Hand-over after the visit to the toy brand

The customer sells low-priced toys under its own name and has them made under contract. It wants a bump-and-go toy robot with light and sound, for children from three years, at 100,000 a year. Shelf price decides the order, so cost comes first.

What it must do:
- Drive by itself on smooth hard floors at 0.15 to 0.3 m/s, without a remote control. When it meets a wall or a chair leg, it has to find its own way out.
- Light up at eyes, chest and hands, and play recorded sounds. One switch turns everything off.
- Let the child pose it: arms at least 40° back and 120° forward of hanging, head at least 40° each way. Poses must hold.

Limits:
- Inside of the carton: 170 mm wide, 130 mm deep, 260 mm high, with the robot standing assembled.
- At most 450 g with cells.
- 4.5 V from ordinary AA cells (IEC LR6, up to 14.5 x 50.5 mm), 2.2 W on average in play, 3 hours on a set.

Safety: EN 71-1, ASTM F963 and IEC 62115. The cells may be reached only with a tool, and whatever fastens their cover mustn't get lost. Reversed cells or a blocked drive must do no harm. For strength, the customer's test house will apply:
- 90 N pulling on a hand along the forearm, and 90 N lifting the head
- 67 N sideways on a hand
- 110 N pressing down on the head
- 1 N m twisting the head, 2 N m twisting an arm at the shoulder

Our maker is a general contract toy factory. It has a toolroom, moulding, blow moulding, die casting, pad printing, spray painting, sewing, circuit assembly and packing lines. Around it are the usual suppliers of fasteners, wire goods, pressings, rubber, small motors, magnets and packaging.

---

**One motor has to drive and steer**

The hard part of the brief is getting away from a wall at a low price. Two motors with a bump switch would do it, but they need two gear trains and a circuit that senses and reverses. I choose one motor and a turret: a drum 45 mm across that turns freely about an upright shaft and carries both drive wheels on one axle. A pinion at the shaft's foot drives a crown on the axle. While the floor lets the wheels roll, they take the motion. When the robot is blocked, the pinion carries the drum round until the wheels point to a free way. Nothing has to be sensed, and no wire enters the turret.

The turret fixes the base. Its well is 47 mm across and sits 27 mm ahead of the centre. Three cells lie crosswise behind it in a bay of 57 x 46 mm, and a plain idler wheel runs on each side of the bay. Cells in the chest would also fit, but they would raise the heaviest load and put a door in the robot's back. The motor lies above the cells.

**Gearing between speed and grip**

A size 130 motor runs free at 11,000 rpm on 4.5 V; I expect about 7,100 rpm under 1 mN m, with the cells sagging to 4.1 V. An 8-tooth pinion drives a 32-tooth crown wheel, then come 10:28 and 10:36, which makes 40.3:1 to the upright shaft. The 10:12 pair at its foot brings the total to 48.4:1. On 22 mm tyres, 7,100 / 48.4 = 147 rpm gives 0.17 m/s, and the free speed gives 0.26 m/s. The 28-tooth wheel has to come before the 36-tooth one. Swapped, the axes would stand 9.5 mm apart, and a wheel of 9.4 mm tip radius would run into the shaft.

I check the turning at the full 450 g. With half the weight on the drive wheels and a friction of 0.8, they grip with 1.8 N. They spin at 1.8 N x 11 mm / 1.2 = 16 mN m on the upright shaft, and spinning wheels hardly resist the drum. If they don't spin, scrubbing them round at 13 mm from the axis takes 23 mN m. The motor gives 1 mN m x 40.3 x 0.6 = 24 mN m at its working point and several times that near stall.

A child will also hold the wheels. The last spur wheel is therefore loose on its shaft, and a spring presses it onto six sloping teeth. At 7.3 N on a radius of 3.7 to 4.2 mm, with 40° flanks and a friction of 0.15 to 0.3, it slips at roughly 31 to 46 mN m. That is above what turning needs and below the stalled motor's 110 mN m or so at a full 4.5 V (1.2 A x 3.9 mN m/A x 40.3 x 0.6).

Gears that mesh are acetal on nylon throughout, because unlike plastics wear each other less. They run on 2 mm steel pins and shafts in greased moulded holes, and the upright shaft is 3 mm at its top. The drum carries its load through a steel washer. Pressing the head with 110 N puts 110 x 30 / 57 = 58 N on the drive wheels, which is about 15 N in each of the four screws that hold the gearbox to the chassis.

**Shells that close round the joints**

At this volume all the plastic is injection moulded. Head, body, base and arms are each a front and a rear shell in white ABS with 1.8 mm walls, parted across the robot. This hides the screws behind, and each joint can be trapped as its shells close. Cementing the shells would save 13 screws, but no fault could then be repaired. Draft is 0.8° at the parting. In the base and low in the head the rear screw tubes reach into the front shells, so that the front posts stay short, and those are cored down to the wall against sink marks.

The shoulder takes the worst load. With 67 N at the finger tips, 90 mm from the axis, the moment is 6 N m. A glued pin would have to hold that in its joint. I make the arm's end a hollow spigot with a 19.4 mm flange that is trapped in the body. At the ring groove, 14 mm across with a 7 mm bore, the stress is about 6,060 N mm / 253 mm³ = 24 MPa. ABS yields at about 40 MPa, but a notch factor of about 2 takes the groove's corners to 48 MPa, so they need a larger radius or the spigot a larger diameter. A pad and ribs in the body spread the load from the seat.

A rubber ring of 1.5 mm cord, squeezed to 1.2 mm, holds the pose. A key on the flange meets ledges in the body at 45° back and 135° forward, so the lamp wires can't be wound up. At 2 N m it bears about 290 N at a mean radius of 7 mm. The neck follows the same idea with a 25 mm flange and stops at 45° each way.

The fists are blue polycarbonate, so that a lamp inside lights the whole hand. Each has a flange caught behind the wrist. A pull of 90 N shears it along two edges, together about 26 mm², at 3.5 MPa.

At the waist, the base's two screws draw its lip into a V groove under the skirt, which takes out the play, and two keys stop the figure from turning. Four hooks on the chassis hold tongues of the base shells with 1.8 mm of overlap. If the 90 N on the head is shared evenly, a hook's stem sees 22.5 N x 2 mm / 4.0 mm³, about 11 MPa of bending, even without the rib that backs it.

**Current, wires and the door**

One board carries the sound chip, the switch and keyed sockets. The switch cuts everything. A transistor blocks the current when all three cells are reversed. With only one reversed, 1.5 V would be left the right way round and the other two would charge it. The rails beside each plus contact therefore stand about 1.9 mm off the bay's end and the contact only 1.2 mm, so that a cell's flat end can't touch it. The motor has its own resettable fuse. With half-used cells a jammed motor only just draws its 0.7 A trip current, so that heating must be worked out. I count 0.3 A for the motor, 0.07 A for the speaker (2.25 V / 32 ohm) and 0.055 A for five lamps. That makes 0.43 A, or 1.9 W. Three hours take 1.3 Ah.

The lamps come on finished leads. These pass through the hollow shoulders, neck and waist, and slotted ribs grip them to keep the pull off the solder joints. The door has two tabs and a captive M2.5 screw in a brass insert.

**Building and opening it**

The turret and gearbox are built as one unit and screwed to the chassis. Each arm closes round its fist, the body round both arms, and the head round the neck. The finished figure is set with the front base shell under the hooks, the lamp leads are plugged in from behind, and the rear base shell closes it. For repair, two screws open the base again.

**Check against the brief**

- Size: met, 154 x 116 x 236 mm (carton 170 x 130 x 260).
- Mass: I allow 340 g, but the full shells may bring it to nearly 400 g. Within 450 g on paper; to be weighed.
- Speed: 0.17 to 0.26 m/s by calculation; to be tested, as is turning away from obstacles. At 1.2 V a cell, 1 mN m leaves 0.14 m/s, under the 0.15 asked: the gear ratio must fall unless the running load proves lower.
- Poses: ranges met, 45° back and 135° forward, head 45° each way (40°, 120° and 40° asked). Holding friction to be tested.
- Lights at eyes, chest and hands, sound, and one switch for everything: met by the layout.
- 4.5 V from AA cells: met. Average power: 1.9 W by calculation, and within 2.2 W if it turns (0.15 A more) for under 40% of the time. Three hours: to be tested.
- Pulls, press and twists: the sections I worked out stay under yield, except the groove's corners; the neck and the shoulder's seat are still to be calculated. All to be tested, with the shoulder's groove first.
- Battery door: tool and captive screw provided. The rest of the standards, reversed cells and a blocked drive: to be tested.
- Price: not costed; parts, moulds and assembly must be priced before release.

Three more weak spots stay open. The speaker draws its resting current even when silent; the chip should shut its transistor off between sounds. The lamps dim as the cells run down; their light at 4 mA needs checking. The clutch's slip torque depends on friction, and its lower end isn't far above what turning can need, so its spring must be set by measured slip.

design.py (build123d, millimetres) builds the pieces and their assembly, and ends with product, the parts list, where each made piece names the folder of its shop programs. Its other words: bodies: what moves as one, the first standing still; joins: how the copies of a body hold; joints: a tree, each at 0 in the pose drawn; flexible: thin and springy; stops: copies that meet at the end of a range; couples: gears, screws, belts and cables; followers: pushed along until they touch; rolls: how it runs on the floor; cables: drawn only; order: each copy with the way it comes from, and how far; show: about six seconds of the product at work; along: threaded on before the wire is fixed; pushed: stays until it is moved on; yearly: how many are made in a year; spec: the ratings, loads, sizes and flows of such a product; turn: leaves its place by turning; drives: what moves each axis; tools: tool points with their payload. Part 1 of 3:

FILE: design.py
"""Toy robot on a bump-and-go base. It faces +y; its shells part on y = 0 and are screwed together from behind."""

import math
from collections import namedtuple
from functools import cache
from itertools import accumulate, pairwise

from build123d import *


REAR, FRONT = -1, 1
LEFT, RIGHT = -1, 1

# ---------------------------------------------------------------- moulding
WALL = 1.8  # shells and chassis
THIN = 1.5  # gearbox, turret and battery bay
RIB = 1.0  # at its tip
DRAFT = 0.8  # of the shells at their parting, degrees
RIB_DRAFT = 0.65  # of ribs, bosses and cores, degrees
LIP = (0.92, 1.78, 1.1)  # from, to under the skin, and height: the lip that aligns a seam
PLAY = 0.1  # a side, wherever mouldings slide or turn
GATE_MARK = (3.0, 1.0, 0.35)  # dimple, pip, depth; cut in the cavity, while the melt enters at a hidden edge

# ---------------------------------------------------------------- screws: 2.3 x 8 thread-forming pan head, but for the battery door
SCREW_D, SCREW_L, SCREW_HEAD, SCREW_HEAD_H = 2.3, 8, 4.4, 1.9
PILOT, PILOT_DEPTH, CLEAR, WELL, WELL_DRAFT = 1.8, 18, 2.5, 4.6, 0.55
TUBE, POST = 7.4, 5.0  # round a well and round a pilot hole
SPIGOT, SPIGOT_H = 4.0, 1.2  # on a post, in a socket of its tube
SEAT = SPIGOT_H + WALL  # from the joint of tube and post to the screw's head
# x, z, the ways of the webs that tie the boss to the wall, and how far its tube reaches into the front shell, so that the post stays short
HEAD_SCREWS = [(0, 229, [90], 0), (-30.5, 182.6, [180], 10), (30.5, 182.6, [0], 10)]
BODY_SCREWS = [(-36, 126.2, [], 0), (36, 126.2, [], 0), (-34, 62.3, [180], 0), (34, 62.3, [0], 0)]
BASE_SCREWS = [(-52.7, 16, [195, 130], 24), (52.7, 16, [-15, 50], 24)]
ARM_SCREWS = [(59, -10.6, [], 0), (65.3, -61, [], 0)]
HEAD_GATE, BODY_GATE, BASE_GATE, ARM_GATE = (0, 196.8), (0, 105.2), (0, 24.5), (61.2, -29.2)

# ---------------------------------------------------------------- axes
SHOULDER_Z, SHOULDER_X = 133.7, 45.7  # the axis, and the face of its boss
SWING = 24  # of the upper arms, forward of hanging
SWING_BACK, SWING_UP = 45, 135  # the stops, from hanging
NECK_TURN = 45  # each way
ELBOW_Z, ELBOW_BEND = -25, 14  # an arm's own z runs up the upper arm from the shoulder axis
WRIST_X, WRIST_Z = 64.1, -69
TURRET_Y, AXLE_Z, TRACK = 27, 11, 26
IDLER_X, IDLER_Y, IDLER_D = 41, -30, 24

# ---------------------------------------------------------------- outer shapes
# A shell is lofted through rows. A row lies at s along the loft, reaches from lo to hi across it and stands depth off the
# parting. n is its fullness (2 is an ellipse); dip lowers its crown, skew its lo end; brow swells its hi half behind.
# The skin has an edge at each crease.
Row = namedtuple("Row", "s lo hi depth n dip skew brow", defaults=(0, 0, 0))
Form = namedtuple("Form", "rows creases head bent", defaults=((), False, False))
EAR_Z = 194


def level(z, half, depth, n, dip=0):
    return Row(z, -half, half, depth, n, dip)


def ear(x, radius):
    return Row(x, EAR_Z - radius, EAR_Z + radius, radius, 2)


HALF_HEAD = (  # along x; the helmet ridge stands at 22.6 and runs out halfway down the back
    Row(0, 159.6, 236, 35, 2.5), Row(9, 159.7, 235.4, 34.5, 2.5), Row(16, 160.1, 234.1, 33.3, 2.45), Row(20.5, 161.1, 232.8, 32.1, 2.45),
    Row(22.6, 161.9, 234.3, 31.4, 2.43, brow=2.6), Row(27, 164.1, 231.9, 29.4, 2.35, brow=2), Row(32.5, 168.4, 226.9, 25.8, 2.25, brow=0.8),
    Row(35.8, 172.1, 221.2, 22.4, 2.1),
    ear(38.2, 19), ear(40.8, 12.2), ear(41.1, 9.4), ear(42.3, 6.4), ear(42.9, 2.5))
EAR_CREASES = (38.2, 40.8, 41.1)
HEAD = Form((*(row._replace(s=-row.s) for row in HALF_HEAD[:0:-1]), *HALF_HEAD), (*EAR_CREASES, *(-x for x in EAR_CREASES)), head=True)

HEM_Z, COLLAR_Z, COLLAR_W, CHIN_Z = 48, 161.6, 36, 161.2
SKIRT_ROWS = (level(HEM_Z, 41.2, 41, 2), level(53, 42.5, 41.2, 2, 1.6), level(67, 39.2, 35.8, 2.05, 1.5), level(78, 35.5, 30.2, 2.15),
              level(85, 32.8, 26, 2.3), level(87, 29.2, 22.4, 2.6))
CHEST_ROWS = (level(90, 29.2, 22.4, 2.6), level(94.5, 34.3, 23.6, 2.6, 2), level(106, 38.2, 25.4, 2.6), level(122, 42.4, 26.4, 2.7),
              level(134, 43.8, 25.4, 2.8), level(145, 43, 22.2, 2.8), level(149, 38.6, 19.6, 2.7), level(151.7, 29, 16.6, 2.6),
              level(155, 18.1, 13.2, 2.8))
BODY = Form((*SKIRT_ROWS, *CHEST_ROWS, level(COLLAR_Z, COLLAR_W / 2, 13, 2.8)), (53, 85, 87, 90, 94.5, 155))
CHEST = Form(CHEST_ROWS, (94.5,))
PLATE_H, PLATE_BEVEL = 0.9, 1.5  # the raised plate that runs over the shoulders, with its edge and its neckline (x, z)
PLATE_EDGE = [(25, 88), (27, 106), (30.2, 115), (34.5, 122.5), (37.4, 130), (39, 141), (39.9, 152), (40.2, 160)]
NECKLINE = [(25.2, 164), (24.6, 154), (23, 150.8), (19.4, 147.7), (12, 145.9), (0, 145.5)]

BASE_TOP, BASE_HALF, BASE_DEPTH, BASE_N = 47.9, 62.8, 58, 3.5
BASE = Form((level(6, BASE_HALF, BASE_DEPTH, BASE_N), level(21, 61.6, 57, 3.4, 1.5), level(35.4, 59.2, 55, 3.1, 5), level(40.2, 51, 50, 2.5, 2.8),
             level(44, 43.8, 44.4, 2), level(44.4, 41.4, 41.6, 2), level(BASE_TOP, 40.6, 40.6, 2)), (35.4, 44, 44.4))
GUSSETS, GUSSET_H = (-17, -6, 6, 17), 10  # under the base's collar
SEAM_Z = 10.6  # between base and chassis at the sides; it falls by RIB_DRAFT to front and rear

ARM = Form((Row(WRIST_Z, 53, 75.2, 10.4, 2.5), Row(-65.6, 52.9, 75.3, 10.7, 2.5),  # wrist band
            Row(-65, 52.3, 75.9, 11.4, 2.5), Row(-60, 52, 76.2, 12, 2.5, 1.5, 1.2), Row(-48.5, 51.4, 76.8, 13.6, 2.4, 4, 3.2),  # gauntlet
            Row(-46.3, 52, 75.6, 12.8, 2.4, 4, 3.2), Row(-45, 53, 72, 10.4, 2.4, 3.4, 2.4),  # its rim
            Row(-38, 51.4, 71.1, 10.4, 2.4, 1.5, 1.1), Row(-37.4, 52.1, 71.1, 10.4, 2.4, 1.5, 1.1),  # fold on the forearm's inner side
            Row(-32, 51.5, 70.6, 10.1, 2.4, 0.7, 0.5), Row(-25.6, 50.9, 70.3, 9.1, 2.5),  # elbow
            Row(ELBOW_Z, 49.8, 70.7, 10, 2.6), Row(-17, 48.1, 70.2, 10.9, 2.7), Row(-6, 47.8, 68.6, 11.6, 2.8), Row(2.6, 48.4, 70.2, 11.8, 3),  # sleeve
            Row(5.4, 59.8, 68.6, 11.7, 3.4), Row(10.5, 60.2, 65.8, 11.6, 3.6), Row(12.4, 61.2, 64.2, 11, 3.6)),  # shoulder plate
           (-65.6, -65, -48.5, -46.3, -45, -38, -37.4, -25.6, ELBOW_Z, 2.6, 5.4), bent=True)
ELBOW_PAD, ELBOW_PAD_Z = [(4.6, 68.9), (4, 70.8), (3, 71), (1, 71.1)], -20.2  # radius, x: the round pad on the sleeve's outer side
ARM_ROOM = Form((Row(WRIST_Z + WALL, 54.3, 73.9, 9, 2.6), Row(-60, 53.7, 74.5, 10.2, 2.5), Row(-52, 53.4, 74.6, 10.8, 2.4, 1.5, 2),
                 Row(-46.5, 54.6, 70.3, 8.7, 2.4, 3, 2.4), Row(-35, 53.9, 69.1, 8.6, 2.4, 1, 0.8), Row(ELBOW_Z, 53, 68.4, 7.6, 2.5),
                 Row(-17, 50.4, 68.6, 9.1, 2.7), Row(-6, 49.8, 66.9, 9.8, 2.8), Row(1.4, 50.4, 68.2, 10, 3), Row(4, 60.8, 67.2, 9.9, 3.4), Row(8, 61.6, 65.2, 9.6, 3.4)),
                (-52, -46.5, ELBOW_Z, 1.4, 4), bent=True)
BARREL = [(9.2, 46.2), (9.7, 46.7), (9.7, 49), (10.1, 49.2), (10.9, 53), (11.2, 57), (11, 62)]  # radius, x: collar and shoulder barrel
BARREL_ROOM = [(6.6, 49.2), (8.2, 52), (9.3, 57), (9.1, 62.6)]

PALM = Form((level(-10, 9.8, 6, 3), level(-5, 11.2, 8.4, 3), level(-0.2, 11.2, 8.8, 2.8)))
FINGERS = [(-8.1, -18.4), (-2.7, -21.4), (2.7, -21.4), (7.5, -16.2)]  # x and tip of each, from the index finger outward
FINGER = [(0, 1.2, 2.2, 2), (1, 2.3, 4.6, 2.4), (3.5, 3, 6.9, 3), (7, 3, 7.7, 3), (9.2, 2.9, 7, 3), (11.4, 3, 7.6, 3)]  # from the tip: half width, depth, n
THUMB, THUMB_D = [(-7.4, 6.2, -4.5), (-3, 6.4, -13)], 5.6
CUFF_HOLE, CUFF_FLANGE, CUFF_R = (18, 12.4), (18.6, 15), 4.6  # the fist's neck and its flange

# ---------------------------------------------------------------- joints set by hand
RING_CORD, RING_GROOVE, RING_GLAND = 1.5, 2.0, 1.2  # NBR friction rings, squeezed by a fifth
RING_CORNER = 0.35  # left in the corners of a ring's groove
ARM_RING, ARM_RING_X, ARM_BORE = 14, 44.1, 7
ARM_FLANGE, ARM_FLANGE_X, ARM_FLANGE_T = 19.4, 42.3, 2.8  # its outer face; flange and collar carry a sideways pull as a couple
SPIGOT_END = ARM_FLANGE_X - ARM_FLANGE_T
STOP_KEY, STOP_KEY_R, STOP_KEY_L, LEDGE = 7, (4.5, 9.3), 4, 4.5  # on the flange's inner face; it meets a ledge at each end of the swing
SHOULDER_BOSS = 23.2
SHOULDER_PAD, SHOULDER_RIB, SHOULDER_RIB_X, SHOULDER_RIB_Z = 30, 1.2, 28, (-13.6, 11)  # the wall's pad round the seat, and a rib below and above it
SHOULDER_RIB_SLOPE = 26  # each rib runs out into the shell
SHOULDER_WEB = 3  # from the screw's boss to the underside of the seat
NECK_RING, NECK_RING_Z, NECK_BORE = 18, 164, 14
NECK_FLANGE, NECK_FLANGE_Z = 25, 166.2  # its underside
NECK_LUG, NECK_LUG_R, NECK_LUG_T, NECK_STOP = 22, 16, 2.2, 3.4  # a tongue on the flange; its flanks meet two ribs of the head

# ---------------------------------------------------------------- waist
WAIST_BORE, WAIST_FLANGE, WAIST_FOOT, WAIST_KEY = 67, 76, 43.5, 4
WAIST_R = WAIST_BORE / 2 + WALL
WAIST_GROOVE, WAIST_WEDGE, WAIST_REBATE = (45.8, 46.8), 15, 37.2  # a V groove under the skirt; the base's screws draw its lip tight into it

# ---------------------------------------------------------------- lenses and lamps
VISOR, VISOR_Z, EYES = (54, 30, 13), 202, [(-12, 22), (12, 22)]  # the window; x and y of each lamp's shoulder
BADGE, BADGE_Z, BADGE_LAMP = (22, 18, 8), 122, [(0, 17)]
LENS_FLANGE, LENS_WALL, CEMENT = 2.5, 1.3, 0.08
LED_D, LED_FLANGE, LED_SEAT, LED_LEGS, LED_PITCH = 3, 3.8, 3.1, 4, 2.5
FIST_LAMP_Z = -5.5
CLIP_SLOT = [(1.3, -0.1), (0.9, 0.8), (0.8, 3)]  # half width and depth of a slot that pinches the two wires of a lead
CLIP_GRIP = 1.4  # how deep the wires lie
HEAD_CLIP, BODY_CLIP, ARM_CLIP = (0, 26, 179), (0, 17.5, 100), (61, 7, -41)  # the middle of each clip's tip
HEAD_SLOTS, BODY_SLOTS = (-2, 2), (-4, 0, 4)

# ---------------------------------------------------------------- chassis
FLOOR_Z = 3.5  # its underside
DECK_Z = FLOOR_Z + WALL
HOOK_X, HOOK_Y, HOOK_W, HOOK_REACH, TONGUE_Z = 28, 50.3, 9, 2, 12.8  # hooks over tongues of the base shells
TONGUE_W, TONGUE_RIB_H, HOOK_RIB_L = HOOK_W + 2, 22, 5  # a rib runs up the wall from each end of a tongue, and one backs each hook
GUIDE_Y, HOOK_PLAY = 3.5, 0.25
CORNER_GUIDE, CORNER_GUIDE_H = [(42, 45), (46.5, 41.5)], 4.5  # x and inner y of its two ribs, and their height over the seam
CELL_D, CELL_L, CELL_PITCH, CELL_Z = 14.3, 50.3, 15.5, 13.2  # IEC LR6 (AA), 14.5 x 50.5 at most
BAY_Y, BAY_L, BAY_W, BAY_TOP = -22, 57, 46, 20.7
RAIL, RAIL_W, BARB = 1.95, 4, 0.35
STRIP, CONTACT_W, CONTACT_BOTTOM, CONTACT_SLOT = 0.3, 13.4, 7, 0.45
DIMPLE, DIMPLE_H, TAG_W, TAG_TOP, TAG_HOLE = 2.6, 0.9, 3, 26.5, 1.2
CELL_SPRING = dict(wire=0.5, outer=5.5, active_coils=3, free_length=9, fitted_length=BAY_L - CELL_L - 2 * STRIP - DIMPLE_H)
DOOR_TAB_X, DOOR_TAB_W, DOOR_TAB_L = 22, 6, 2
DOOR_SCREW_Y, DOOR_LUG, DOOR_LUG_TOP, DOOR_SEAT_Z = -49.3, 8.2, 7.6, 5.8
DOOR_SCREW_D, DOOR_SCREW_L, DOOR_SCREW_HEAD, DOOR_SCREW_WAIST = 2.5, 8, (5, 2.1), (1.7, 5)  # M2.5, captive as IEC 62115 asks
DOOR_HOLE, DOOR_POST, DOOR_POST_HOLE = 2.05, 6.5, 3  # the thread is turned through the door's hole once, and then can't drop back
INSERT_D, INSERT_L = 3.5, 4
INSERT_TOP = DOOR_SEAT_Z + DOOR_SCREW_WAIST[1] + INSERT_L
NAIL_NOTCH, NAIL_NOTCH_X = (8, 2), 12
WELL_D, WELL_TOP = 47, 25.5
DRIVE_POST_R, DRIVE_POST_WAYS = 27.2, (45, 135, 225, 315)
IDLER_W, IDLER_HUB, IDLER_AXLE_L = 6, 7.2, 13
IDLER_BRIDGE = (7, 3.2)  # a bridge's width, and its height over the axle that it stands on
CATCH_W, CATCH_REACH, CATCH_RAMP = 3, 0.5, 2  # a springy finger that snaps under each end of that axle
CATCH_X, CATCH_Z = IDLER_AXLE_L / 2 + PLAY, IDLER_D / 2 - 1.1  # its inner face and its ledge
SPEAKER_AT, SPEAKER_Z, GRILLE = (-41, 17), DECK_Z + 1, [(-8, 14), (-4, 20), (0, 22), (4, 20), (8, 14)]

# ---------------------------------------------------------------- drive
SHAFT = 2.0
RUN, PRESS, PIN_PRESS = SHAFT + 2 * PLAY, SHAFT - 0.05, SHAFT - 0.03  # holes that run greased on a shaft, that are pressed on its knurl, and that take a gear pin
CHAMFER = 0.3  # lead-in of a bore
CAP = 1.0  # closes the bore of a pinion or wheel, which is pressed on until it meets the shaft's end
Gear = namedtuple("Gear", "module teeth shift")
MOTOR_PINION, CROWN = Gear(0.5, 8, 0.25), Gear(0.5, 32, 0)
SMALL, MIDDLE, LARGE = Gear(0.5, 10, 0.25), Gear(0.5, 28, -0.25), Gear(0.5, 36, -0.25)
TURRET_PINION, AXLE_CROWN = Gear(0.8, 10, 0.1), Gear(0.8, 12, 0)
BACKLASH = 0.12  # of a module, off each spur tooth
CROWN_FACE, AXLE_CROWN_FACE = (7.9, 9.1, 0.05, 0.12), (4.8, 5.7, 0.07, 0.32)  # inner and outer radius of the teeth, thinning a side, room over their tips
CROWN_REST = 0.05  # between the crown and the rib that backs it under the motor's pinion
CROWN_Y, AXLE_CROWN_DISC = 13, 11.9
CASE_TOP = 41.6  # the gearbox parts on the motor's axis
COLLAR_AT, LARGE_AT, MIDDLE_AT, CROWN_AT = 28.2, 31.2, 30.7, 34.0  # undersides
LARGE_W, MIDDLE_WHEEL, CROWN_DISC, CROWN_HUB = 2.3, (3.8, 5.8), 3.7, 6  # heights over their undersides
HUB, CLUTCH_D, CLUTCH_TEETH = 4.6, 9, 6
MIDDLE_HUB = 6.2  # with room for the gate beside the head of its pin
CLUTCH_RING, CLUTCH_TIP, CLUTCH_LIFT, CLUTCH_RAMP = (3.2, 4.2), 0.2, 0.7, 40  # a tooth's radii, land and height, and the slope of its flanks
CLUTCH_SPRING = dict(wire=0.5, outer=4.6, active_coils=4, free_length=8.5, fitted_length=5.5)
UPRIGHT_D, UPRIGHT_TOP, UPRIGHT_FLANGE = 3, 42.6, (4.8, 0.8)  # it steps down to SHAFT at the clutch collar
AXLE_COLLAR = (3.6, 0.8)  # stops the crown
PIN_L, PIN_HEAD = 10, (3.6, 0.7)
MOTOR_Y, MOTOR_D, MOTOR_FLATS, MOTOR_L, MOTOR_CAP = -1, 20.1, 15.1, 25, 5  # size 130; the can's front
MOTOR_BOSS, MOTOR_BOSS_H, MOTOR_SHAFT_L, MOTOR_TAB_X, MOTOR_TAB_L = 6.1, 1.6, 9, 6.6, 3
MOTOR_PINION_AT, MOTOR_PINION_HUB, MOTOR_PINION_COLLAR = 2, 1.5, 5.4  # the first from the can's front
MOTOR_PINION_L = MOTOR_SHAFT_L - MOTOR_PINION_AT + CAP
CRADLES = (-6, -17)
LID_POSTS = [(-11, 20), (14, -5), (-14, -20)]
FOOT, FOOT_RIB_X, FOOT_RIB_FROM, FOOT_RIB_H = (7, 7.8), 3.1, 9, 8.5  # a foot of the case, and the two ribs that tie it to the gears' wall
DRUM_D, DRUM_Z, DRUM_TOP, DRUM_RIB_X, DRUM_POST_Y, DRUM_POST_Z = 45, 4.5, 24.2, 9.4, 14, 8.4
WASHER = (2.2, 5, 0.3)  # ISO 7089 M2
WASHER_Z = 24.7
STEADY_R, STEADY_GAP = 17, 0.2  # a greased ring on the drum, which meets the case when the drum has cocked by 0.7 degrees
TURRET_PINION_AT, TURRET_PINION_TEETH, TURRET_PINION_L = 13.2, 1.4, 4.8  # the teeth start above its hub
UPRIGHT_FOOT = TURRET_PINION_AT + CAP
WHEEL_W, RIM_D, RIM_FLANGE, TYRE_BORE = 5, 18, (20, 1), 17.5
DRUM_RIB, END_FLOAT = 1.3, 0.2  # crown and wheel hub stand this far off the rib between them

# ---------------------------------------------------------------- electrics
BOARD_AT, BOARD_Z, BOARD_SIZE, BOARD_T, BOARD_CUT = (37.2, 24), 14.2, (40, 22), 1.6, 6  # its own x runs forward
BOARD_HOLES, BOARD_HOLE = [(-16.4, -7.4), (16.4, 7.4)], 2.7
SWITCH_X, SWITCH_SIZE, SWITCH_LEVER, SWITCH_TRAVEL, SWITCH_PINS, SWITCH_HOLE = -6, (12.7, 6.9, 8), (4, 3, 4), 4, (-4.7, 0, 4.7), 1.6
Series = namedtuple("Series", "name pitch hole end width height offset floor top")  # end: from the last pin; top: of a plug in its socket
PH, ZH = Series("PH", 2, 0.75, 1.95, 4.5, 6, -0.55, 1.6, 8), Series("ZH", 1.5, 0.7, 1.5, 3.5, 4.5, -0.45, 1.2, 5.6)  # JST
# x, y on the board, ways, series. Only the three plugs of single lamps are alike; battery and motor use their outermost ways.
SOCKETS = {"battery": (-7.8, -7, 4, PH), "motor": (2.2, -7, 3, PH), "speaker": (10.2, -7, 2, PH),
           "left fist": (-16, 8, 2, ZH), "right fist": (-10, 8, 2, ZH), "chest": (-4, 8, 2, ZH), "eyes": (3.5, 8, 4, ZH)}
SPEAKER_D, SPEAKER_H, SPEAKER_RIM, SPEAKER_GASKET, SPEAKER_TRAY, SPEAKER_FLOOR, SPEAKER_CUP = 28, 5, 2, 0.6, 2.6, 22, 13.5
WIRE = 0.9


# ================================================================ lofted skins
def tan(degrees):
    return math.tan(math.radians(degrees))


def polar(radius, degrees):
    return radius * math.cos(math.radians(degrees)), radius * math.sin(math.radians(degrees))


def inward(line, way):
    """For each point (across, along) of an outline, the move that takes it 1 into the body. way: the side on which the outside lies."""
    normals = [Vector(0, -1), *(Vector(b[1] - a[1], a[0] - b[0]).normalized() * way for a, b in pairwise(line)), Vector(0, 1)]
    return [-(a + b) / (1 + a.dot(b)) for a, b in pairwise(normals)]


def flanks(rows):
    return [(row.lo, row.s - row.skew) for row in rows], [(row.hi, row.s + row.skew) for row in rows]


def sunk(rows, wall):
    """The rows of the surface that lies wall under the given one."""
    lines = (*flanks(rows), [(row.depth, row.s - row.dip) for row in rows])
    moved = [[Vector(p) + move * wall for p, move in zip(line, inward(line, way))] for line, way in zip(lines, (-1, 1, 1))]
    return [Row((a.Y + b.Y) / 2, a.X, b.X, c.X, row.n, (a.Y + b.Y) / 2 - c.Y, (b.Y - a.Y) / 2, row.brow) for row, a, b, c in zip(rows, *moved)]


def filled(rows):
    """More rows, on curves that pass through the given ones and never overshoot them."""
    if len(rows) == 2:
        return list(rows)
    steps = [math.hypot(b.s - a.s, max(abs(v - u) for u, v in zip(a[1:4], b[1:4]))) for a, b in pairwise(rows)]
    rates = [[(v - u) / h for u, v in zip(a, b)] for (a, b), h in zip(pairwise(rows), steps)]
    slopes = [rates[0], *([2 * p * q / (p + q) if p * q > 0 else 0 for p, q in zip(a, b)] for a, b in pairwise(rates)), rates[-1]]
    between = lambda k, t: Row(*((1 + 2 * t) * (1 - t) ** 2 * a + t * t * (3 - 2 * t) * b + t * (1 - t) * steps[k] * ((1 - t) * p - t * q)
                                 for a, b, p, q in zip(rows[k], rows[k + 1], slopes[k], slopes[k + 1])))
    return [*(between(k, t / 3) for k in range(len(steps)) for t in range(3)), rows[-1]]


@cache
def arch(n, count=16):
    """Evenly spaced points (across, height) of half a unit superellipse, and their spacing."""
    fine = [(math.copysign(abs(c) ** (2 / n), c), abs(s) ** (2 / n)) for c, s in (polar(1, k / 2) for k in range(361))]
    run = [0, *accumulate(math.dist(a, b) for a, b in pairwise(fine))]
    step, points = run[-1] / count, []
    for k in range(1, count):
        i = next(i for i, s in enumerate(run) if s > k * step)
        t = (k * step - run[i - 1]) / (run[i] - run[i - 1])
        points.append(tuple(a + (b - a) * t for a, b in zip(fine[i - 1], fine[i])))
    return [(1, 0), *points, (-1, 0)], step


def arm_parting(z):
    """How far forward an arm's parting lies: it turns at the elbow."""
    return max(ELBOW_Z - z, 0) * tan(ELBOW_BEND)


def section(form, side, row, lo_in=Vector(1, 0), hi_in=Vector(-1, 0)):
    """One half of a row's outline. Its ends lean into the body by the draft."""
    points, step = arch(row.n)
    lean, crown = row.depth * tan(DRAFT), EAR_Z if form.head else (row.lo + row.hi) / 2
    dip = 0 if form.bent and side == FRONT else row.dip  # a gauntlet dips behind only; in front it is level, so that it leaves the mould

    def point(c, r):
        a, b = Vector(row.lo, row.s - row.skew) + lo_in * lean * r, Vector(row.hi, row.s + row.skew) + hi_in * lean * r
        across, along = crown + abs(c) * ((b if c > 0 else a).X - crown), (a.Y * (1 - c) + b.Y * (1 + c)) / 2 - dip * r * r
        y = side * (row.depth + (side == REAR) * row.brow * max(c, 0) ** 2) * r + (arm_parting(row.s + c * row.skew) if form.bent else 0)
        return Vector(along, y, across) if form.head else Vector(across, y, along)

    ways = [(point(c, 0.001) - point(c, 0)) * 1000 * c * step for c in (1, -1)]
    return Edge.make_spline([point(c, r) for c, r in points], ways, parameters=list(range(len(points))), scale=False)


@cache
def half(form, side, wall=0):
    """The solid half of a form on one side of its parting; with wall, what lies that far under its skin."""
    rows = sunk(form.rows, wall) if wall else form.rows
    marks = [0, *(k for k, row in enumerate(form.rows) if row.s in form.creases), len(rows) - 1]
    stretches = [filled(rows[a:b + 1]) for a, b in pairwise(marks)]
    rows = [rows[0], *(row for stretch in stretches for row in stretch[1:])]
    lo, hi = flanks(rows)
    curves = [section(form, side, *place) for place in zip(rows, inward(lo, -1), inward(hi, 1))]
    chord = lambda curve: Edge.make_line(curve @ 0, curve @ 1)
    faces = [Face(Wire([curve, chord(curve)])) for curve in (curves[0], curves[-1])]
    for a, b in pairwise([0, *accumulate(len(stretch) - 1 for stretch in stretches)]):
        skin = Shell.make_loft([Wire([curve]) for curve in curves[a:b + 1]]).face()
        rims = [min(skin.edges(), key=lambda edge: edge.distance_to(curves[a] @ end) + edge.distance_to(curves[b] @ end)) for end in (0, 1)]
        faces += [skin, Face(Wire([rims[0], chord(curves[a]), rims[1], chord(curves[b])]))]
    return Solid(Shell(faces)).clean()


def base_plan(z, inset):
    """The base's outline at its seam, less inset, laid at height z."""
    row = level(z, BASE_HALF - inset, BASE_DEPTH - 0.2 - inset, BASE_N)
    return Face(Wire([section(BASE, side, row) for side in (REAR, FRONT)]))


def below_seam():
    fall = 100 * tan(RIB_DRAFT)
    return Solid.extrude(Face(Wire.make_polygon([(-100, y, z) for y, z in [(-100, -30), (100, -30), (100, SEAM_Z - fall), (0, SEAM_Z), (-100, SEAM_Z - fall)]])), (200, 0, 0))


# ================================================================ plain features
def facing(side, x, z, y=0):
    """A plane that looks from the parting into the shell on that side."""
    return Plane((x, y, z), (1, 0, 0), (0, side, 0))


def up(x, y, z):
    return Plane((x, y, z), (1, 0, 0), (0, 0, 1))


def down(x, y, z):
    return Plane((x, y, z), (1, 0, 0), (0, 0, -1))


def across(x, y, z, hand=RIGHT):
    """A plane that looks along x, with its own y up."""
    return Plane((x, y, z), (0, hand, 0), (hand, 0, 0))


def turned(profile, at=Plane.XY, arc=360):
    """A profile (radius, height) revolved about the plane's normal."""
    face = Face(Wire.make_polygon([at.from_local_coords((r, 0, h)) for r, h in profile]))
    return Solid.revolve(face, arc, Axis(at.origin, at.z_dir))


def closed(profile):
    """A profile run in to the axis at both ends."""
    return [(0, profile[0][1]), *profile, (0, profile[-1][1])]


def half_about_z(profile, side):
    return turned(closed(profile), Plane((0, 0, 0), (side, 0, 0), (0, 0, 1)), 180)


def half_about_x(profile, side, hand=RIGHT, z=0):
    return turned(closed(profile), Plane((0, 0, z), (0, 0, -side * hand), (hand, 0, 0)), 180)


def cone(at, d, length, draft=RIB_DRAFT):
    """A round boss or core, d across on the plane, that grows along its normal."""
    return turned(closed([(d / 2, 0), (d / 2 + length * tan(draft), length)]), at)


def rod(at, d, length):
    return Solid.make_cylinder(d / 2, length, at)


def block(at, w, h, length, r=0, draft=RIB_DRAFT):
    """A rib or core, w x h on the plane with corners r, that grows along its normal."""
    grow = length * tan(draft)
    with BuildPart() as feature:
        with BuildSketch(Plane(at.origin + at.z_dir * length, at.x_dir, -at.z_dir)):
            RectangleRounded(w + 2 * grow, h + 2 * grow, r + grow) if r else Rectangle(w + 2 * grow, h + 2 * grow)
        extrude(amount=length, taper=draft)
    return feature.part.solid()


def prism(points, x0, x1):
    """An outline (y, z) run along x."""
    return Solid.extrude(Face(Wire.make_polygon([(x0, y, z) for y, z in points])), (x1 - x0, 0, 0))


def spigot(at):
    """On top of a post whose plane looks toward its root."""
    return turned(closed([(SPIGOT / 2 - 0.3, -SPIGOT_H), (SPIGOT / 2, 0.3 - SPIGOT_H), (SPIGOT / 2, 0.5)]), at)


def pilot(at, depth=SCREW_L, top=-SPIGOT_H):
    r = PILOT / 2 + 0.04
    return turned(closed([(r + 0.3, top), (r, top + 0.3), (r - (depth - top) * tan(RIB_DRAFT), depth)]), at)


def socket(at, well=0):
    """For a post's spigot, with the screw's hole and its well behind it."""
    r = SPIGOT / 2 + PLAY
    profile = [(r + 0.3, 0), (r, 0.3), (r, SPIGOT_H), (CLEAR / 2, SPIGOT_H), (CLEAR / 2, SEAT)]
    return turned(closed(profile + [(WELL / 2, SEAT), (WELL / 2 + well * tan(WELL_DRAFT), SEAT + well)] * bool(well)), at)


# ================================================================ what all shells have
def screw_planes(form, side, screws):
    return [facing(side, x, z, arm_parting(z) if form.bent else ahead) for x, z, _, ahead in screws]


def bosses(form, side, screws):
    """Tubes for the screws' wells in a rear shell, posts for their threads in a front one, with their webs."""
    depth, out = max(row.depth for row in form.rows) + 2, []
    for at, (x, z, ways, ahead) in zip(screw_planes(form, side, screws), screws):
        out.append(cone(at, TUBE if side == REAR else POST, depth + ahead))
        for way in ways:
            (dx, dz), reach, y = polar(1, way), 14, side * 2 + (side == FRONT) * ahead
            out.append(block(Plane((x + dx * reach / 2, y, z + dz * reach / 2), (dx, 0, dz), (0, side, 0)), reach, RIB, depth))
    return out


def tube_ends(screws):
    """What stands of a rear shell's tubes beyond its parting."""
    return [cone(facing(REAR, x, z, ahead), TUBE, ahead + 1) for x, z, _, ahead in screws if ahead]


def wire_clip(tip, slots):
    """A rib on a front shell's wall, with a slot for each lead."""
    at = facing(FRONT, tip[0], tip[2], tip[1])
    outline = [*CLIP_SLOT, *((-x, depth) for x, depth in reversed(CLIP_SLOT))]
    slot = lambda x: Solid.extrude(Face(Wire.make_polygon([at.from_local_coords((x + dx, -2, depth)) for dx, depth in outline])), at.y_dir * 4)
    return block(at, slots[-1] - slots[0] + 5.4, RIB + 0.3, 9) - [slot(x) for x in slots]


def reach_of(solid, at):
    """How far a solid reaches along a plane's normal."""
    return max((p - at.origin).dot(at.z_dir) for face in solid.faces() for p, _ in face.find_intersection_points(Axis(at.origin, at.z_dir)))


def screw_holes(form, side, screws):
    """Wells in a rear shell; in a front one, pilot holes that core each post down to the wall."""
    planes = screw_planes(form, side, screws)
    if side == REAR:
        return [socket(at, 80) for at in planes]
    return [pilot(at, reach_of(half(ARM_ROOM, side) if form.bent else half(form, side, WALL), at) - 0.2) for at in planes]


def seam_band(form, side):
    """The lip of a front shell, or the rebate for it in a rear one."""
    outer, inner, height = LIP if side == FRONT else (LIP[0] - PLAY / 2, LIP[1] + 2 * PLAY, LIP[2] + 2 * PLAY)
    rim = lambda wall: half(form, side, wall).faces().filter_by(Plane.XZ).sort_by(SortBy.AREA)[-1].outer_wire()
    return Solid.extrude(Face(rim(outer), [rim(inner)]), (0, -height, 0))


def gate_mark(skin, x, z):
    at, (dimple, pip, depth) = facing(REAR, x, z), GATE_MARK
    floor = reach_of(skin, at) - depth
    return turned([(0, floor + depth / 2), (pip / 2, floor + depth / 2), (pip / 2 + 0.2, floor), (dimple / 2 - 0.5, floor), (dimple / 2 + 0.5, floor + 2 * depth),
                   (dimple / 2 + 0.6, floor + 3), (0, floor + 3)], at)


def window(size, z, grow=0):
    w, h, r = size
    return block(facing(FRONT, 0, z, 8), w + 2 * grow, h + 2 * grow, 32, r + grow, draft=0)


def ring_spigot(ring, groove_at, root, flange_at, flange, way, thick=WALL):
    """Profile of a spigot with a groove for its friction ring and a flange. way: the direction from root to flange."""
    r, g = ring / 2 + RING_GLAND - 2 * PLAY, RING_GROOVE / 2 * way
    wall = [(r, g), (ring / 2 + RING_CORNER, 0.95 * g), (ring / 2, 0.95 * g - RING_CORNER * way)]
    return [(r, root), *((a, groove_at - b) for a, b in wall), *((a, groove_at + b) for a, b in reversed(wall)), (r, flange_at),
            (flange / 2, flange_at + 0.05 * way), (flange / 2, flange_at + (thick - 0.3) * way), (flange / 2 - 0.3, flange_at + (thick - 0.1) * way), (1, flange_at + thick * way)]


# ================================================================ head
def neck_seat(side):
    r, top = NECK_RING / 2 + RING_GLAND, NECK_FLANGE_Z - 3 * PLAY
    return half_about_z([(r, COLLAR_Z - 1), (r, top - 0.3), (r + 0.8, top + 0.5)], side)


def collar_channel(side, grow=0):
    """The collar runs up into the head's underside."""
    return block(facing(side, 0, COLLAR_Z + 3 * PLAY - 3, -side), COLLAR_W + 1.6 + 2 * grow, 6 + 2 * grow, 30)


def neck_lug(z, thickness):
    return block(facing(REAR, 0, z, NECK_LUG_R + 0.5), NECK_LUG, thickness, NECK_LUG_R + 0.5)


def head_shell(side):
    pad_top = NECK_FLANGE_Z - 3 * PLAY
    with BuildPart() as room:
        add(half(HEAD, side, WALL))
        add(bosses(HEAD, side, HEAD_SCREWS), mode=Mode.SUBTRACT)
        add([collar_channel(side, WALL), block(facing(side, 0, pad_top - 3, -side), NECK_FLANGE + 5, 6, 30)], mode=Mode.SUBTRACT)  # pad for the neck's seat
        if side == REAR:  # ribs that stop the neck's lug, each bevelled to meet its flank
            for hand in (LEFT, RIGHT):
                rib = block(facing(side, hand * (NECK_FLANGE + 1 + NECK_STOP) / 2, pad_top), NECK_STOP, 7, 25)
                add(rib - neck_lug(pad_top, 12).rotate(Axis.Z, -hand * NECK_TURN), mode=Mode.SUBTRACT)
        else:
            add(wire_clip(HEAD_CLIP, HEAD_SLOTS), mode=Mode.SUBTRACT)
    with BuildPart() as shell:
        add(half(HEAD, side))
        add(room.part, mode=Mode.SUBTRACT)
        if side == REAR:
            add(seam_band(HEAD, side), mode=Mode.SUBTRACT)
            add(tube_ends(HEAD_SCREWS))
            add(gate_mark(half(HEAD, side), *HEAD_GATE), mode=Mode.SUBTRACT)
        else:
            add(seam_band(HEAD, side) - rod(up(0, 0, COLLAR_Z - 3), COLLAR_W + 4, 8))
            add([spigot(at) for at in screw_planes(HEAD, side, HEAD_SCREWS)])
            add(window(VISOR, VISOR_Z), mode=Mode.SUBTRACT)
        add(block(facing(side, 0, CHIN_Z - 3, -side), 2 * COLLAR_W, 6, 30), mode=Mode.SUBTRACT)  # flat for the gate
        add([collar_channel(side), neck_seat(side), *screw_holes(HEAD, side, HEAD_SCREWS)], mode=Mode.SUBTRACT)
    return shell.part


def make_head_rear():
    return head_shell(REAR)


def make_head_front():
    return head_shell(FRONT)


def lamp_seat(at, depth):
    """It centres an LED at its mouth, where a drop of glue holds it, and has draft beyond."""
    r = LED_SEAT / 2
    return turned(closed([(r + 0.2, 0), (r, 0.3), (r, 2.6), (r - 0.15, depth)]), at)


def lens(form, size, z, proud, lamps):
    """A lens that fills a window from inside, with a flange for the cement and a tube for each lamp."""
    skin, back = 0.2 - proud, WALL + CEMENT
    with BuildPart() as hollow:
        add(half(form, FRONT, skin + LENS_WALL + 0.1) & window(size, z, -PLAY - LENS_WALL))
        add([cone(facing(FRONT, x, z, y), LED_D + 2.4, 20) for x, y in lamps], mode=Mode.SUBTRACT)
        add([lamp_seat(at, reach_of(half(form, FRONT, skin), at) - LENS_WALL - 0.2) for at in (facing(FRONT, x, z, y) for x, y in lamps)])
    with BuildPart() as part:
        add(half(form, FRONT, back) & window(size, z, LENS_FLANGE))
        add(half(form, FRONT, back + LENS_WALL), mode=Mode.SUBTRACT)
        add(window(size, z, -PLAY - LENS_WALL / 2), mode=Mode.SUBTRACT)
        add((half(form, FRONT, skin) & window(size, z, -PLAY)) - half(form, FRONT, back + LENS_WALL - 0.1))
        add([cone(facing(FRONT, x, z, y), LED_D + 2.4, 20) & half(form, FRONT, back) for x, y in lamps])
        add(hollow.part, mode=Mode.SUBTRACT)
    return part.part


def make_visor():
    return lens(HEAD, VISOR, VISOR_Z, 0, EYES)


def make_chest_lens():
    return lens(CHEST, BADGE, BADGE_Z, PLATE_H, BADGE_LAMP)


# ================================================================ body
def drafted(face, side, about, growth):
    """An outline on the parting plane, run through a shell while it grows about a point."""
    near = face.moved(Location((0, -side, 0)))
    return Solid.make_loft([near.outer_wire(), near.scale(growth, about=(0, -side, about)).moved(Location((0, side * 35, 0))).outer_wire()], ruled=True)


def chest_plate(side):
    other = lambda points: [(-x, z) for x, z in points]
    with BuildSketch(Plane.XZ) as outline:
        with BuildLine():
            right, left = Spline(*PLATE_EDGE), Spline(*other(PLATE_EDGE))
            Line(left @ 0, right @ 0)
            Line(left @ 1, right @ 1)
        make_face()
    with BuildSketch(Plane.XZ) as neckline:
        with BuildLine():
            curve = Spline(*NECKLINE, *other(NECKLINE[-2::-1]))
            Line(curve @ 0, curve @ 1)
        make_face()
    with BuildPart() as plate:
        add(half(CHEST, side, -PLATE_H))
        add(drafted(outline.sketch.face(), side, SHOULDER_Z, 0.985), mode=Mode.INTERSECT)
        add(drafted(neckline.sketch.face(), side, COLLAR_Z, 1.025), mode=Mode.SUBTRACT)
        chamfer(plate.edges().sort_by(SortBy.LENGTH)[-3:], PLATE_BEVEL)  # both edges and the neckline
    return plate.part


def shoulder_seat(side, hand):
    r, face = ARM_RING / 2 + RING_GLAND, ARM_FLANGE_X + 2 * PLAY
    profile = [(ARM_FLANGE / 2 + 0.3, SPIGOT_END - PLAY), (ARM_FLANGE / 2 + 0.3, face - 0.05), (r + 0.3, face), (r, face + 0.3),
               (r, SHOULDER_X - 0.3), (r + 0.5, SHOULDER_X + 0.2)]
    return half_about_x(profile, side, hand, SHOULDER_Z)


def shoulder_ribs(side, hand):
    """The pad and ribs that spread an arm's leverage into the shell, and the ledge that stops its key, which rests on a screw's boss."""
    against_wall = lambda x, z, height, y=0: block(facing(side, hand * SHOULDER_X, SHOULDER_Z + z, side * y), 2 * (SHOULDER_X - x), height, 28)
    (x, z, *_), (dx, dz), reach = BODY_SCREWS[1], polar(1, -30), 8
    web = block(Plane((hand * (x + dx * reach / 2), 0, z + dz * reach / 2), (hand * dx, 0, dz), (0, side, 0)), reach, SHOULDER_WEB, 28)
    slope = Plane((hand * SHOULDER_RIB_X, 0, 0), z_dir=(hand, side * tan(SHOULDER_RIB_SLOPE), 0))
    return [web, against_wall(SPIGOT_END + PLAY, 0, SHOULDER_PAD), *(against_wall(0, z, SHOULDER_RIB).split(slope) for z in SHOULDER_RIB_Z),
            against_wall(SPIGOT_END - STOP_KEY_L, -(STOP_KEY + LEDGE) / 2, LEDGE, STOP_KEY_R[0])]


def body_bores(side):
    """The ways for the wires through neck and waist."""
    return [half_about_z([(NECK_BORE / 2, COLLAR_Z - 4), (NECK_BORE / 2, NECK_FLANGE_Z + NECK_LUG_T + 1)], side),
            half_about_z([(WAIST_BORE / 2, WAIST_FOOT - 1), (WAIST_BORE / 2, HEM_Z + 4)], side)]


def waist_flanks(r):
    """The points (radius, z) of the waist groove's lower and upper flank at a radius."""
    rise = (r - WAIST_R) * tan(WAIST_WEDGE)
    return (r, WAIST_GROOVE[0] - rise), (r, WAIST_GROOVE[1] + rise)


def body_shell(side):
    boss, rim = SHOULDER_BOSS / 2, WAIST_FLANGE / 2
    with BuildPart() as room:
        add(half(BODY, side, WALL))
        add(bosses(BODY, side, BODY_SCREWS), mode=Mode.SUBTRACT)
        for hand in (LEFT, RIGHT):
            add(shoulder_ribs(side, hand), mode=Mode.SUBTRACT)
        if side == FRONT:
            add(wire_clip(BODY_CLIP, BODY_SLOTS), mode=Mode.SUBTRACT)
    with BuildPart() as shell:
        add(half(BODY, side))
        add(chest_plate(side))
        for hand in (LEFT, RIGHT):
            add(half_about_x([(boss + 0.1, SHOULDER_X - 8), (boss, SHOULDER_X - 1.1), (boss - 0.9, SHOULDER_X - 0.2), (2, SHOULDER_X)], side, hand, SHOULDER_Z))
        add(half_about_z(ring_spigot(NECK_RING, NECK_RING_Z, COLLAR_Z - 1, NECK_FLANGE_Z, NECK_FLANGE, 1), side))
        add(half_about_z([(WAIST_R - 2, WAIST_FOOT - 0.2), (rim - 0.3, WAIST_FOOT), (rim, WAIST_FOOT + 0.3), waist_flanks(rim)[0], *waist_flanks(WAIST_R),
                          waist_flanks(WAIST_REBATE)[1], (WAIST_REBATE, HEM_Z + 1.2)], side))
        add(block(up(0, side * WAIST_R, WAIST_FOOT + 1), WAIST_KEY, 3, HEM_Z - WAIST_FOOT, draft=0))  # key
        add(room.part, mode=Mode.SUBTRACT)
        if side == REAR:
            add(seam_band(BODY, side), mode=Mode.SUBTRACT)
            add(gate_mark(half(CHEST, side, -PLATE_H), *BODY_GATE), mode=Mode.SUBTRACT)
        else:
            gaps = [rod(up(0, 0, COLLAR_Z - 5), NECK_FLANGE, 8), rod(up(0, 0, HEM_Z - 1), WAIST_BORE + 3, 5),
                    rod(across(-SHOULDER_X, 0, SHOULDER_Z), ARM_FLANGE + 2, 2 * SHOULDER_X)]
            add(seam_band(BODY, side) - gaps)
            add([spigot(at) for at in screw_planes(BODY, side, BODY_SCREWS)])
            add(neck_lug(NECK_FLANGE_Z + NECK_LUG_T / 2 + 0.35, NECK_LUG_T) & rod(up(0, 0, NECK_FLANGE_Z), 2 * NECK_LUG_R, 5))
            add(window(BADGE, BADGE_Z), mode=Mode.SUBTRACT)
        add([*body_bores(side), shoulder_seat(side, LEFT), shoulder_seat(side, RIGHT)], mode=Mode.SUBTRACT)
        add(screw_holes(BODY, side, BODY_SCREWS), mode=Mode.SUBTRACT)
    return shell.part


def make_body_rear():
    return body_shell(REAR)


def make_body_front():
    return body_shell(FRONT)


# ================================================================ base
def waist_seat(side):
    """The bore and the upper flank of the base's lip, and the notch for the waist's key."""
    r = WAIST_R + 2 * PLAY
    return [half_about_z([(r, WAIST_FOOT), waist_flanks(r)[1], waist_flanks(WAIST_REBATE + PLAY)[1], (WAIST_REBATE + PLAY, BASE_TOP + 1)], side),
            block(up(0, side * WAIST_R, WAIST_FOOT), WAIST_KEY + 2 * PLAY, 3 + 4 * PLAY, BASE_TOP + 1 - WAIST_FOOT, draft=0)]


def base_shell(side):
    collar = lambda clear: block(facing(REAR, 0, BASE_TOP, 1), 2 * (WAIST_FLANGE / 2 + 4 + clear), 2 * (BASE_TOP - WAIST_FOOT + 1.5 + clear), 4)  # the seam's lip stops short of it
    with BuildPart() as room:
        add(half(BASE, side, WALL))
        add(bosses(BASE, side, BASE_SCREWS), mode=Mode.SUBTRACT)
        for hand in (LEFT, RIGHT):  # tongues that slide under the chassis' hooks
            tip = side * (HOOK_Y + 2 * PLAY)
            add(block(facing(side, hand * HOOK_X, TONGUE_Z - WALL / 2, tip), TONGUE_W, WALL - 0.1, 8), mode=Mode.SUBTRACT)
            for x in (-TONGUE_W / 2, TONGUE_W / 2):
                add(block(facing(side, hand * HOOK_X + x, TONGUE_Z - WALL + TONGUE_RIB_H / 2, tip), RIB + 0.2, TONGUE_RIB_H, 8), mode=Mode.SUBTRACT)
        for x in GUSSETS:  # they start just outside the waist's flange
            y = math.sqrt((WAIST_FLANGE / 2 + 1) ** 2 - x ** 2)
            add(block(facing(side, x, BASE_TOP - 1 - GUSSET_H / 2, side * y), RIB + 0.2, GUSSET_H, 20), mode=Mode.SUBTRACT)
        add(half_about_z([waist_flanks(WAIST_R - 1)[0], waist_flanks(WAIST_FLANGE / 2 + 4)[0], (WAIST_FLANGE / 2 + 4, BASE_TOP + 1)], side), mode=Mode.SUBTRACT)  # the lip's lower flank
    with BuildPart() as shell:
        add(half(BASE, side))
        add(room.part, mode=Mode.SUBTRACT)
        if side == REAR:
            add(seam_band(BASE, side) - collar(0), mode=Mode.SUBTRACT)
            add(tube_ends(BASE_SCREWS))
            add(gate_mark(half(BASE, side), *BASE_GATE), mode=Mode.SUBTRACT)
        else:
            add(seam_band(BASE, side) - collar(2 * PLAY))
            add([spigot(at) for at in screw_planes(BASE, side, BASE_SCREWS)])
        add(below_seam(), mode=Mode.SUBTRACT)
        add(waist_seat(side), mode=Mode.SUBTRACT)
        add(screw_holes(BASE, side, BASE_SCREWS), mode=Mode.SUBTRACT)
    return shell.part


def make_base_rear():
    return base_shell(REAR)


def make_base_front():
    return base_shell(FRONT)


# ================================================================ arms
STOP_KEY_PLANE = Plane((SPIGOT_END + 0.5, 0, 0), (0, *polar(1, SWING_BACK)), (-1, 0, 0))  # its x lies level at both stops
WRIST_Y = arm_parting(WRIST_Z)


def arm_bore(side):
    return half_about_x([(ARM_BORE / 2 + 0.8, SPIGOT_END - 0.5), (ARM_BORE / 2, SPIGOT_END + 0.3), (ARM_BORE / 2, BARREL_ROOM[0][1] - 2),
                         (ARM_BORE / 2 + 0.6, BARREL_ROOM[0][1] - 1.2), *BARREL_ROOM], side)


def cuff_hole():
    return block(up(WRIST_X, WRIST_Y, WRIST_Z - 0.1), CUFF_HOLE[0] + 2 * PLAY, CUFF_HOLE[1] + 2 * PLAY, WALL + 0.5, CUFF_R + PLAY, draft=0)

@cache
def arm_shell(side):
    """A right arm's shell; the shoulder axis is its x axis."""
    planes = screw_planes(ARM, side, ARM_SCREWS)
    with BuildPart() as room:
        add(half(ARM_ROOM, side))
        add(arm_bore(side))
        add(bosses(ARM, side, ARM_SCREWS), mode=Mode.SUBTRACT)
        if side == FRONT:
            add(wire_clip(ARM_CLIP, [0]), mode=Mode.SUBTRACT)
    with BuildPart() as shell:
        add(half(ARM, side))
        add(half_about_x([*ring_spigot(ARM_RING, ARM_RING_X, BARREL[0][1] - 0.1, ARM_FLANGE_X, ARM_FLANGE, -1, ARM_FLANGE_T)[::-1], *BARREL], side))
        add(half_about_x(ELBOW_PAD, side, z=ELBOW_PAD_Z))
        add(room.part, mode=Mode.SUBTRACT)
        add(cone(planes[1], TUBE if side == REAR else POST, 2))  # the forearm's boss ends square, past the slanted parting
        if side == REAR:
            add(gate_mark(half(ARM, side), *ARM_GATE), mode=Mode.SUBTRACT)
        else:
            add([spigot(at) for at in planes])
            with BuildSketch(STOP_KEY_PLANE):
                Circle(STOP_KEY_R[1])
                with Locations((STOP_KEY_R[0], 0)):
                    Rectangle(STOP_KEY_R[1], STOP_KEY, align=(Align.MIN, Align.CENTER), mode=Mode.INTERSECT)
            extrude(amount=STOP_KEY_L + 0.5)
        add(cuff_hole(), mode=Mode.SUBTRACT)
        add(screw_holes(ARM, side, ARM_SCREWS), mode=Mode.SUBTRACT)
    return shell.part


def mirrored(part):
    with BuildPart() as other:
        add(part)
        mirror(about=Plane.YZ, mode=Mode.REPLACE)
    return other.part


def make_right_arm_rear():
    return arm_shell(REAR)


def make_right_arm_front():
    return arm_shell(FRONT)


def make_left_arm_rear():
    return mirrored(arm_shell(REAR))


def make_left_arm_front():
    return mirrored(arm_shell(FRONT))


def finger(x, tip):
    return Form((*(Row(tip + s, x - w, x + w, depth, n) for s, w, depth, n in FINGER), Row(-2, x - 2.2, x + 2.2, 5.6, 3)))


FIST_TOP = WALL + 3 * PLAY + THIN


def fist_hollow():
    """What the side core leaves: the palm, a pocket in each finger and the lamp's seat."""
    bore = (CUFF_HOLE[0] - 2.4, CUFF_HOLE[1] - 2.4)
    with BuildPart() as hollow:
        add(block(up(0, 0, FIST_LAMP_Z), bore[0] - 0.2, bore[1] - 0.2, FIST_TOP + 1 - FIST_LAMP_Z, CUFF_R - 1.4))
        add(lamp_seat(down(0, 0, FIST_LAMP_Z), 8))
        for x, tip in FINGERS:
            if abs(x) > LED_D:
                add(block(up(0.8 * x, 0, tip + 4), 1.8, 4.6, FIST_LAMP_Z - tip - 4, 0.8))
            else:
                add([cone(up(x, y, tip + 4.5), 2.6, FIST_LAMP_Z - tip - 4.5) for y in (-3.1, 3.1)])
    return hollow.part


@cache
def make_right_fist():
    """Its origin is the middle of the wrist."""
    with BuildPart() as fist:
        add(half(PALM, REAR))
        for x, tip in FINGERS:
            add(half(finger(x, tip), REAR))
        mirror(about=Plane.XZ)
        root, tip = map(Vector, THUMB)
        with BuildSketch(Plane((root + tip) / 2, tip - root, (tip - root).cross(Vector(0, -1, 0)))):
            SlotCenterToCenter((tip - root).length, THUMB_D)
            split(bisect_by=Plane.XZ)
        revolve(axis=Axis(root, tip - root))
        with BuildSketch(Plane.XY.offset(-1)):
            RectangleRounded(*CUFF_HOLE, CUFF_R)
        extrude(amount=FIST_TOP + 1 - THIN)
        with BuildSketch(Plane.XY.offset(FIST_TOP - THIN)):
            RectangleRounded(*CUFF_FLANGE, CUFF_R + 2)
        extrude(amount=THIN)
        add(fist_hollow(), mode=Mode.SUBTRACT)
    return fist.part


def make_left_fist():
    return mirrored(make_right_fist())


CELLS = [(BAY_Y - CELL_PITCH, RIGHT), (BAY_Y, LEFT), (BAY_Y + CELL_PITCH, RIGHT)]  # y of each, and the side of its plus
BAY_FRONT, BAY_REAR = BAY_Y + BAY_W / 2, BAY_Y - BAY_W / 2
BAY_DEPTH = BAY_TOP - FLOOR_Z
NOTCH_Y = BAY_FRONT + THIN + 0.3  # the floor's edge that the door's tabs lie on
DRIVE_POSTS = [(x, TURRET_Y + y) for x, y in (polar(DRIVE_POST_R, way) for way in DRIVE_POST_WAYS)]
BOARD = Location((*BOARD_AT, BOARD_Z), (0, 0, 90))
ON_BOARD = lambda x, y, z=0: (BOARD * Location((x, y, z))).position


def hook(side, hand):
    """A stem with a barb that a tongue of the base slides under."""
    y, z = HOOK_Y, TONGUE_Z + HOOK_PLAY
    outline = [(y, DECK_Z - 0.5), (y, z), (y + HOOK_REACH - 0.5, z), (y + HOOK_REACH, z + 0.4), (y + HOOK_REACH, z + WALL), (y - WALL + 0.2, z + WALL), (y - WALL, DECK_Z - 0.5)]
    return prism([(side * a, b) for a, b in outline], hand * HOOK_X - HOOK_W / 2, hand * HOOK_X + HOOK_W / 2)


def hook_rib(side, hand):
    """It backs a hook's stem: at the rear it joins the battery bay, at the front it slopes down to the floor."""
    y, top = HOOK_Y - WALL, TONGUE_Z + HOOK_PLAY + WALL - 0.3
    rib = block(down(hand * HOOK_X, side * (y - HOOK_RIB_L / 2), top), RIB + 0.3, HOOK_RIB_L + 1, top - DECK_Z + 0.5)
    return rib if side == REAR else rib.split(Plane((0, y, top - 0.2), z_dir=(0, top - DECK_Z, -HOOK_RIB_L)))


def corner_guide(side, hand):
    """Two ribs and a web inside the base's wall, where a screw's boss stiffens it, tied to the rim. They keep the base from sliding off the hooks."""
    top, ((x1, y1), (x2, _)) = SEAM_Z + CORNER_GUIDE_H, CORNER_GUIDE
    height = top - DECK_Z + 0.5
    with BuildPart() as ribs:
        add([block(down(hand * x, side * (y + BASE_DEPTH) / 2, top), THIN, BASE_DEPTH - y, height) for x, y in CORNER_GUIDE])
        add(block(down(hand * (x1 + x2) / 2, side * (y1 + RIB / 2), top), x2 - x1, RIB, height))
    return [ribs.part & half(BASE, side, WALL + HOOK_PLAY), ribs.part & Solid.extrude(base_plan(FLOOR_Z, WALL / 2), (0, 0, SEAM_Z)) & below_seam()]


def hook_window(side, hand, top=TONGUE_Z + HOOK_PLAY):
    """Under a hook's barb, down through the floor."""
    return block(down(hand * HOOK_X, side * (HOOK_Y + HOOK_REACH / 2 + PLAY), top), HOOK_W + 2 * PLAY, HOOK_REACH + 2 * PLAY, top)


def bay_room():
    """The battery bay, with a slot behind two rails for each contact plate."""
    with BuildPart() as room:
        add(block(down(0, BAY_Y, BAY_TOP), BAY_L, BAY_W, BAY_DEPTH + 1))
        for y in (-CELL_PITCH / 2, CELL_PITCH / 2):  # ribs between the cells
            add(block(up(0, BAY_Y + y, CELL_Z + 2), BAY_L - 12, RIB + 0.3, BAY_TOP - CELL_Z), mode=Mode.SUBTRACT)
        for hand in (LEFT, RIGHT):
            for y in (-BAY_W / 2, hand * CELL_PITCH / 2, BAY_W / 2):
                add(block(up(hand * BAY_L / 2, BAY_Y + y, DECK_Z + PLAY), 2 * RAIL - 0.3, RAIL_W, BAY_DEPTH), mode=Mode.SUBTRACT)
            for y, width in ((hand * CELL_PITCH, CONTACT_W), (-hand * CELL_PITCH / 2, CONTACT_W + CELL_PITCH)):
                add(block(down(hand * (BAY_L - CONTACT_SLOT) / 2, BAY_Y + y, BAY_TOP), CONTACT_SLOT, width + PLAY, BAY_DEPTH))
    return room.part


def door_seat():
    """The pocket for the door's lug, and the notches for its tabs."""
    return [cone(down(0, DOOR_SCREW_Y, DOOR_LUG_TOP), DOOR_LUG + 4 * PLAY, 5), block(down(0, BAY_REAR - 2, DOOR_LUG_TOP), 6 + 4 * PLAY, 6, 5),
            *(block(down(hand * DOOR_TAB_X, NOTCH_Y - 1.5, DECK_Z + WALL + 0.2), DOOR_TAB_W + 4 * PLAY, 3, 5, draft=0) for hand in (LEFT, RIGHT))]


def idler_window(hand):
    return block(down(hand * IDLER_X, IDLER_Y, IDLER_D / 2 + IDLER_BRIDGE[1] + 0.5), IDLER_HUB + 4 * PLAY, IDLER_D + 0.6, IDLER_D, 1)


def idler_slot(hand):
    """It opens toward the floor, so that the axle bears in its round end."""
    r = RUN / 2
    with BuildPart() as slot:
        with BuildSketch(across(hand * IDLER_X - CATCH_X + CATCH_REACH, IDLER_Y, IDLER_D / 2 - PLAY)):
            with BuildLine():
                ThreePointArc((-r, 0), (0, r), (r, 0))
                Polyline((r, 0), (r + 0.8, -IDLER_D / 2), (-r - 0.8, -IDLER_D / 2), (-r, 0))
            make_face()
        extrude(amount=2 * (CATCH_X - CATCH_REACH), dir=(1, 0, 0))
    return slot.part.solid()


def idler_catch(hand, way):
    """It keeps the axle when the toy is lifted, and stops it endwise."""
    x, z, top = CATCH_X, CATCH_Z, IDLER_D / 2 + 0.5
    outline = [(x, DECK_Z - 0.5), (x, z - CATCH_RAMP), (x - CATCH_REACH, z - 0.3), (x - CATCH_REACH, z), (x, z), (x + 0.05, top), (x + RIB + 0.15, top), (x + RIB + 0.25, DECK_Z - 0.5)]
    return Location((hand * IDLER_X, IDLER_Y, 0), -way * 90) * prism(outline, -CATCH_W / 2, CATCH_W / 2)


def catch_window(hand, way, top=CATCH_Z - CATCH_RAMP):
    """Under a catch's ledge, down through the floor."""
    return block(down(hand * IDLER_X + way * (CATCH_X - RIB / 2), IDLER_Y, top), RIB, CATCH_W + 2 * PLAY, top)
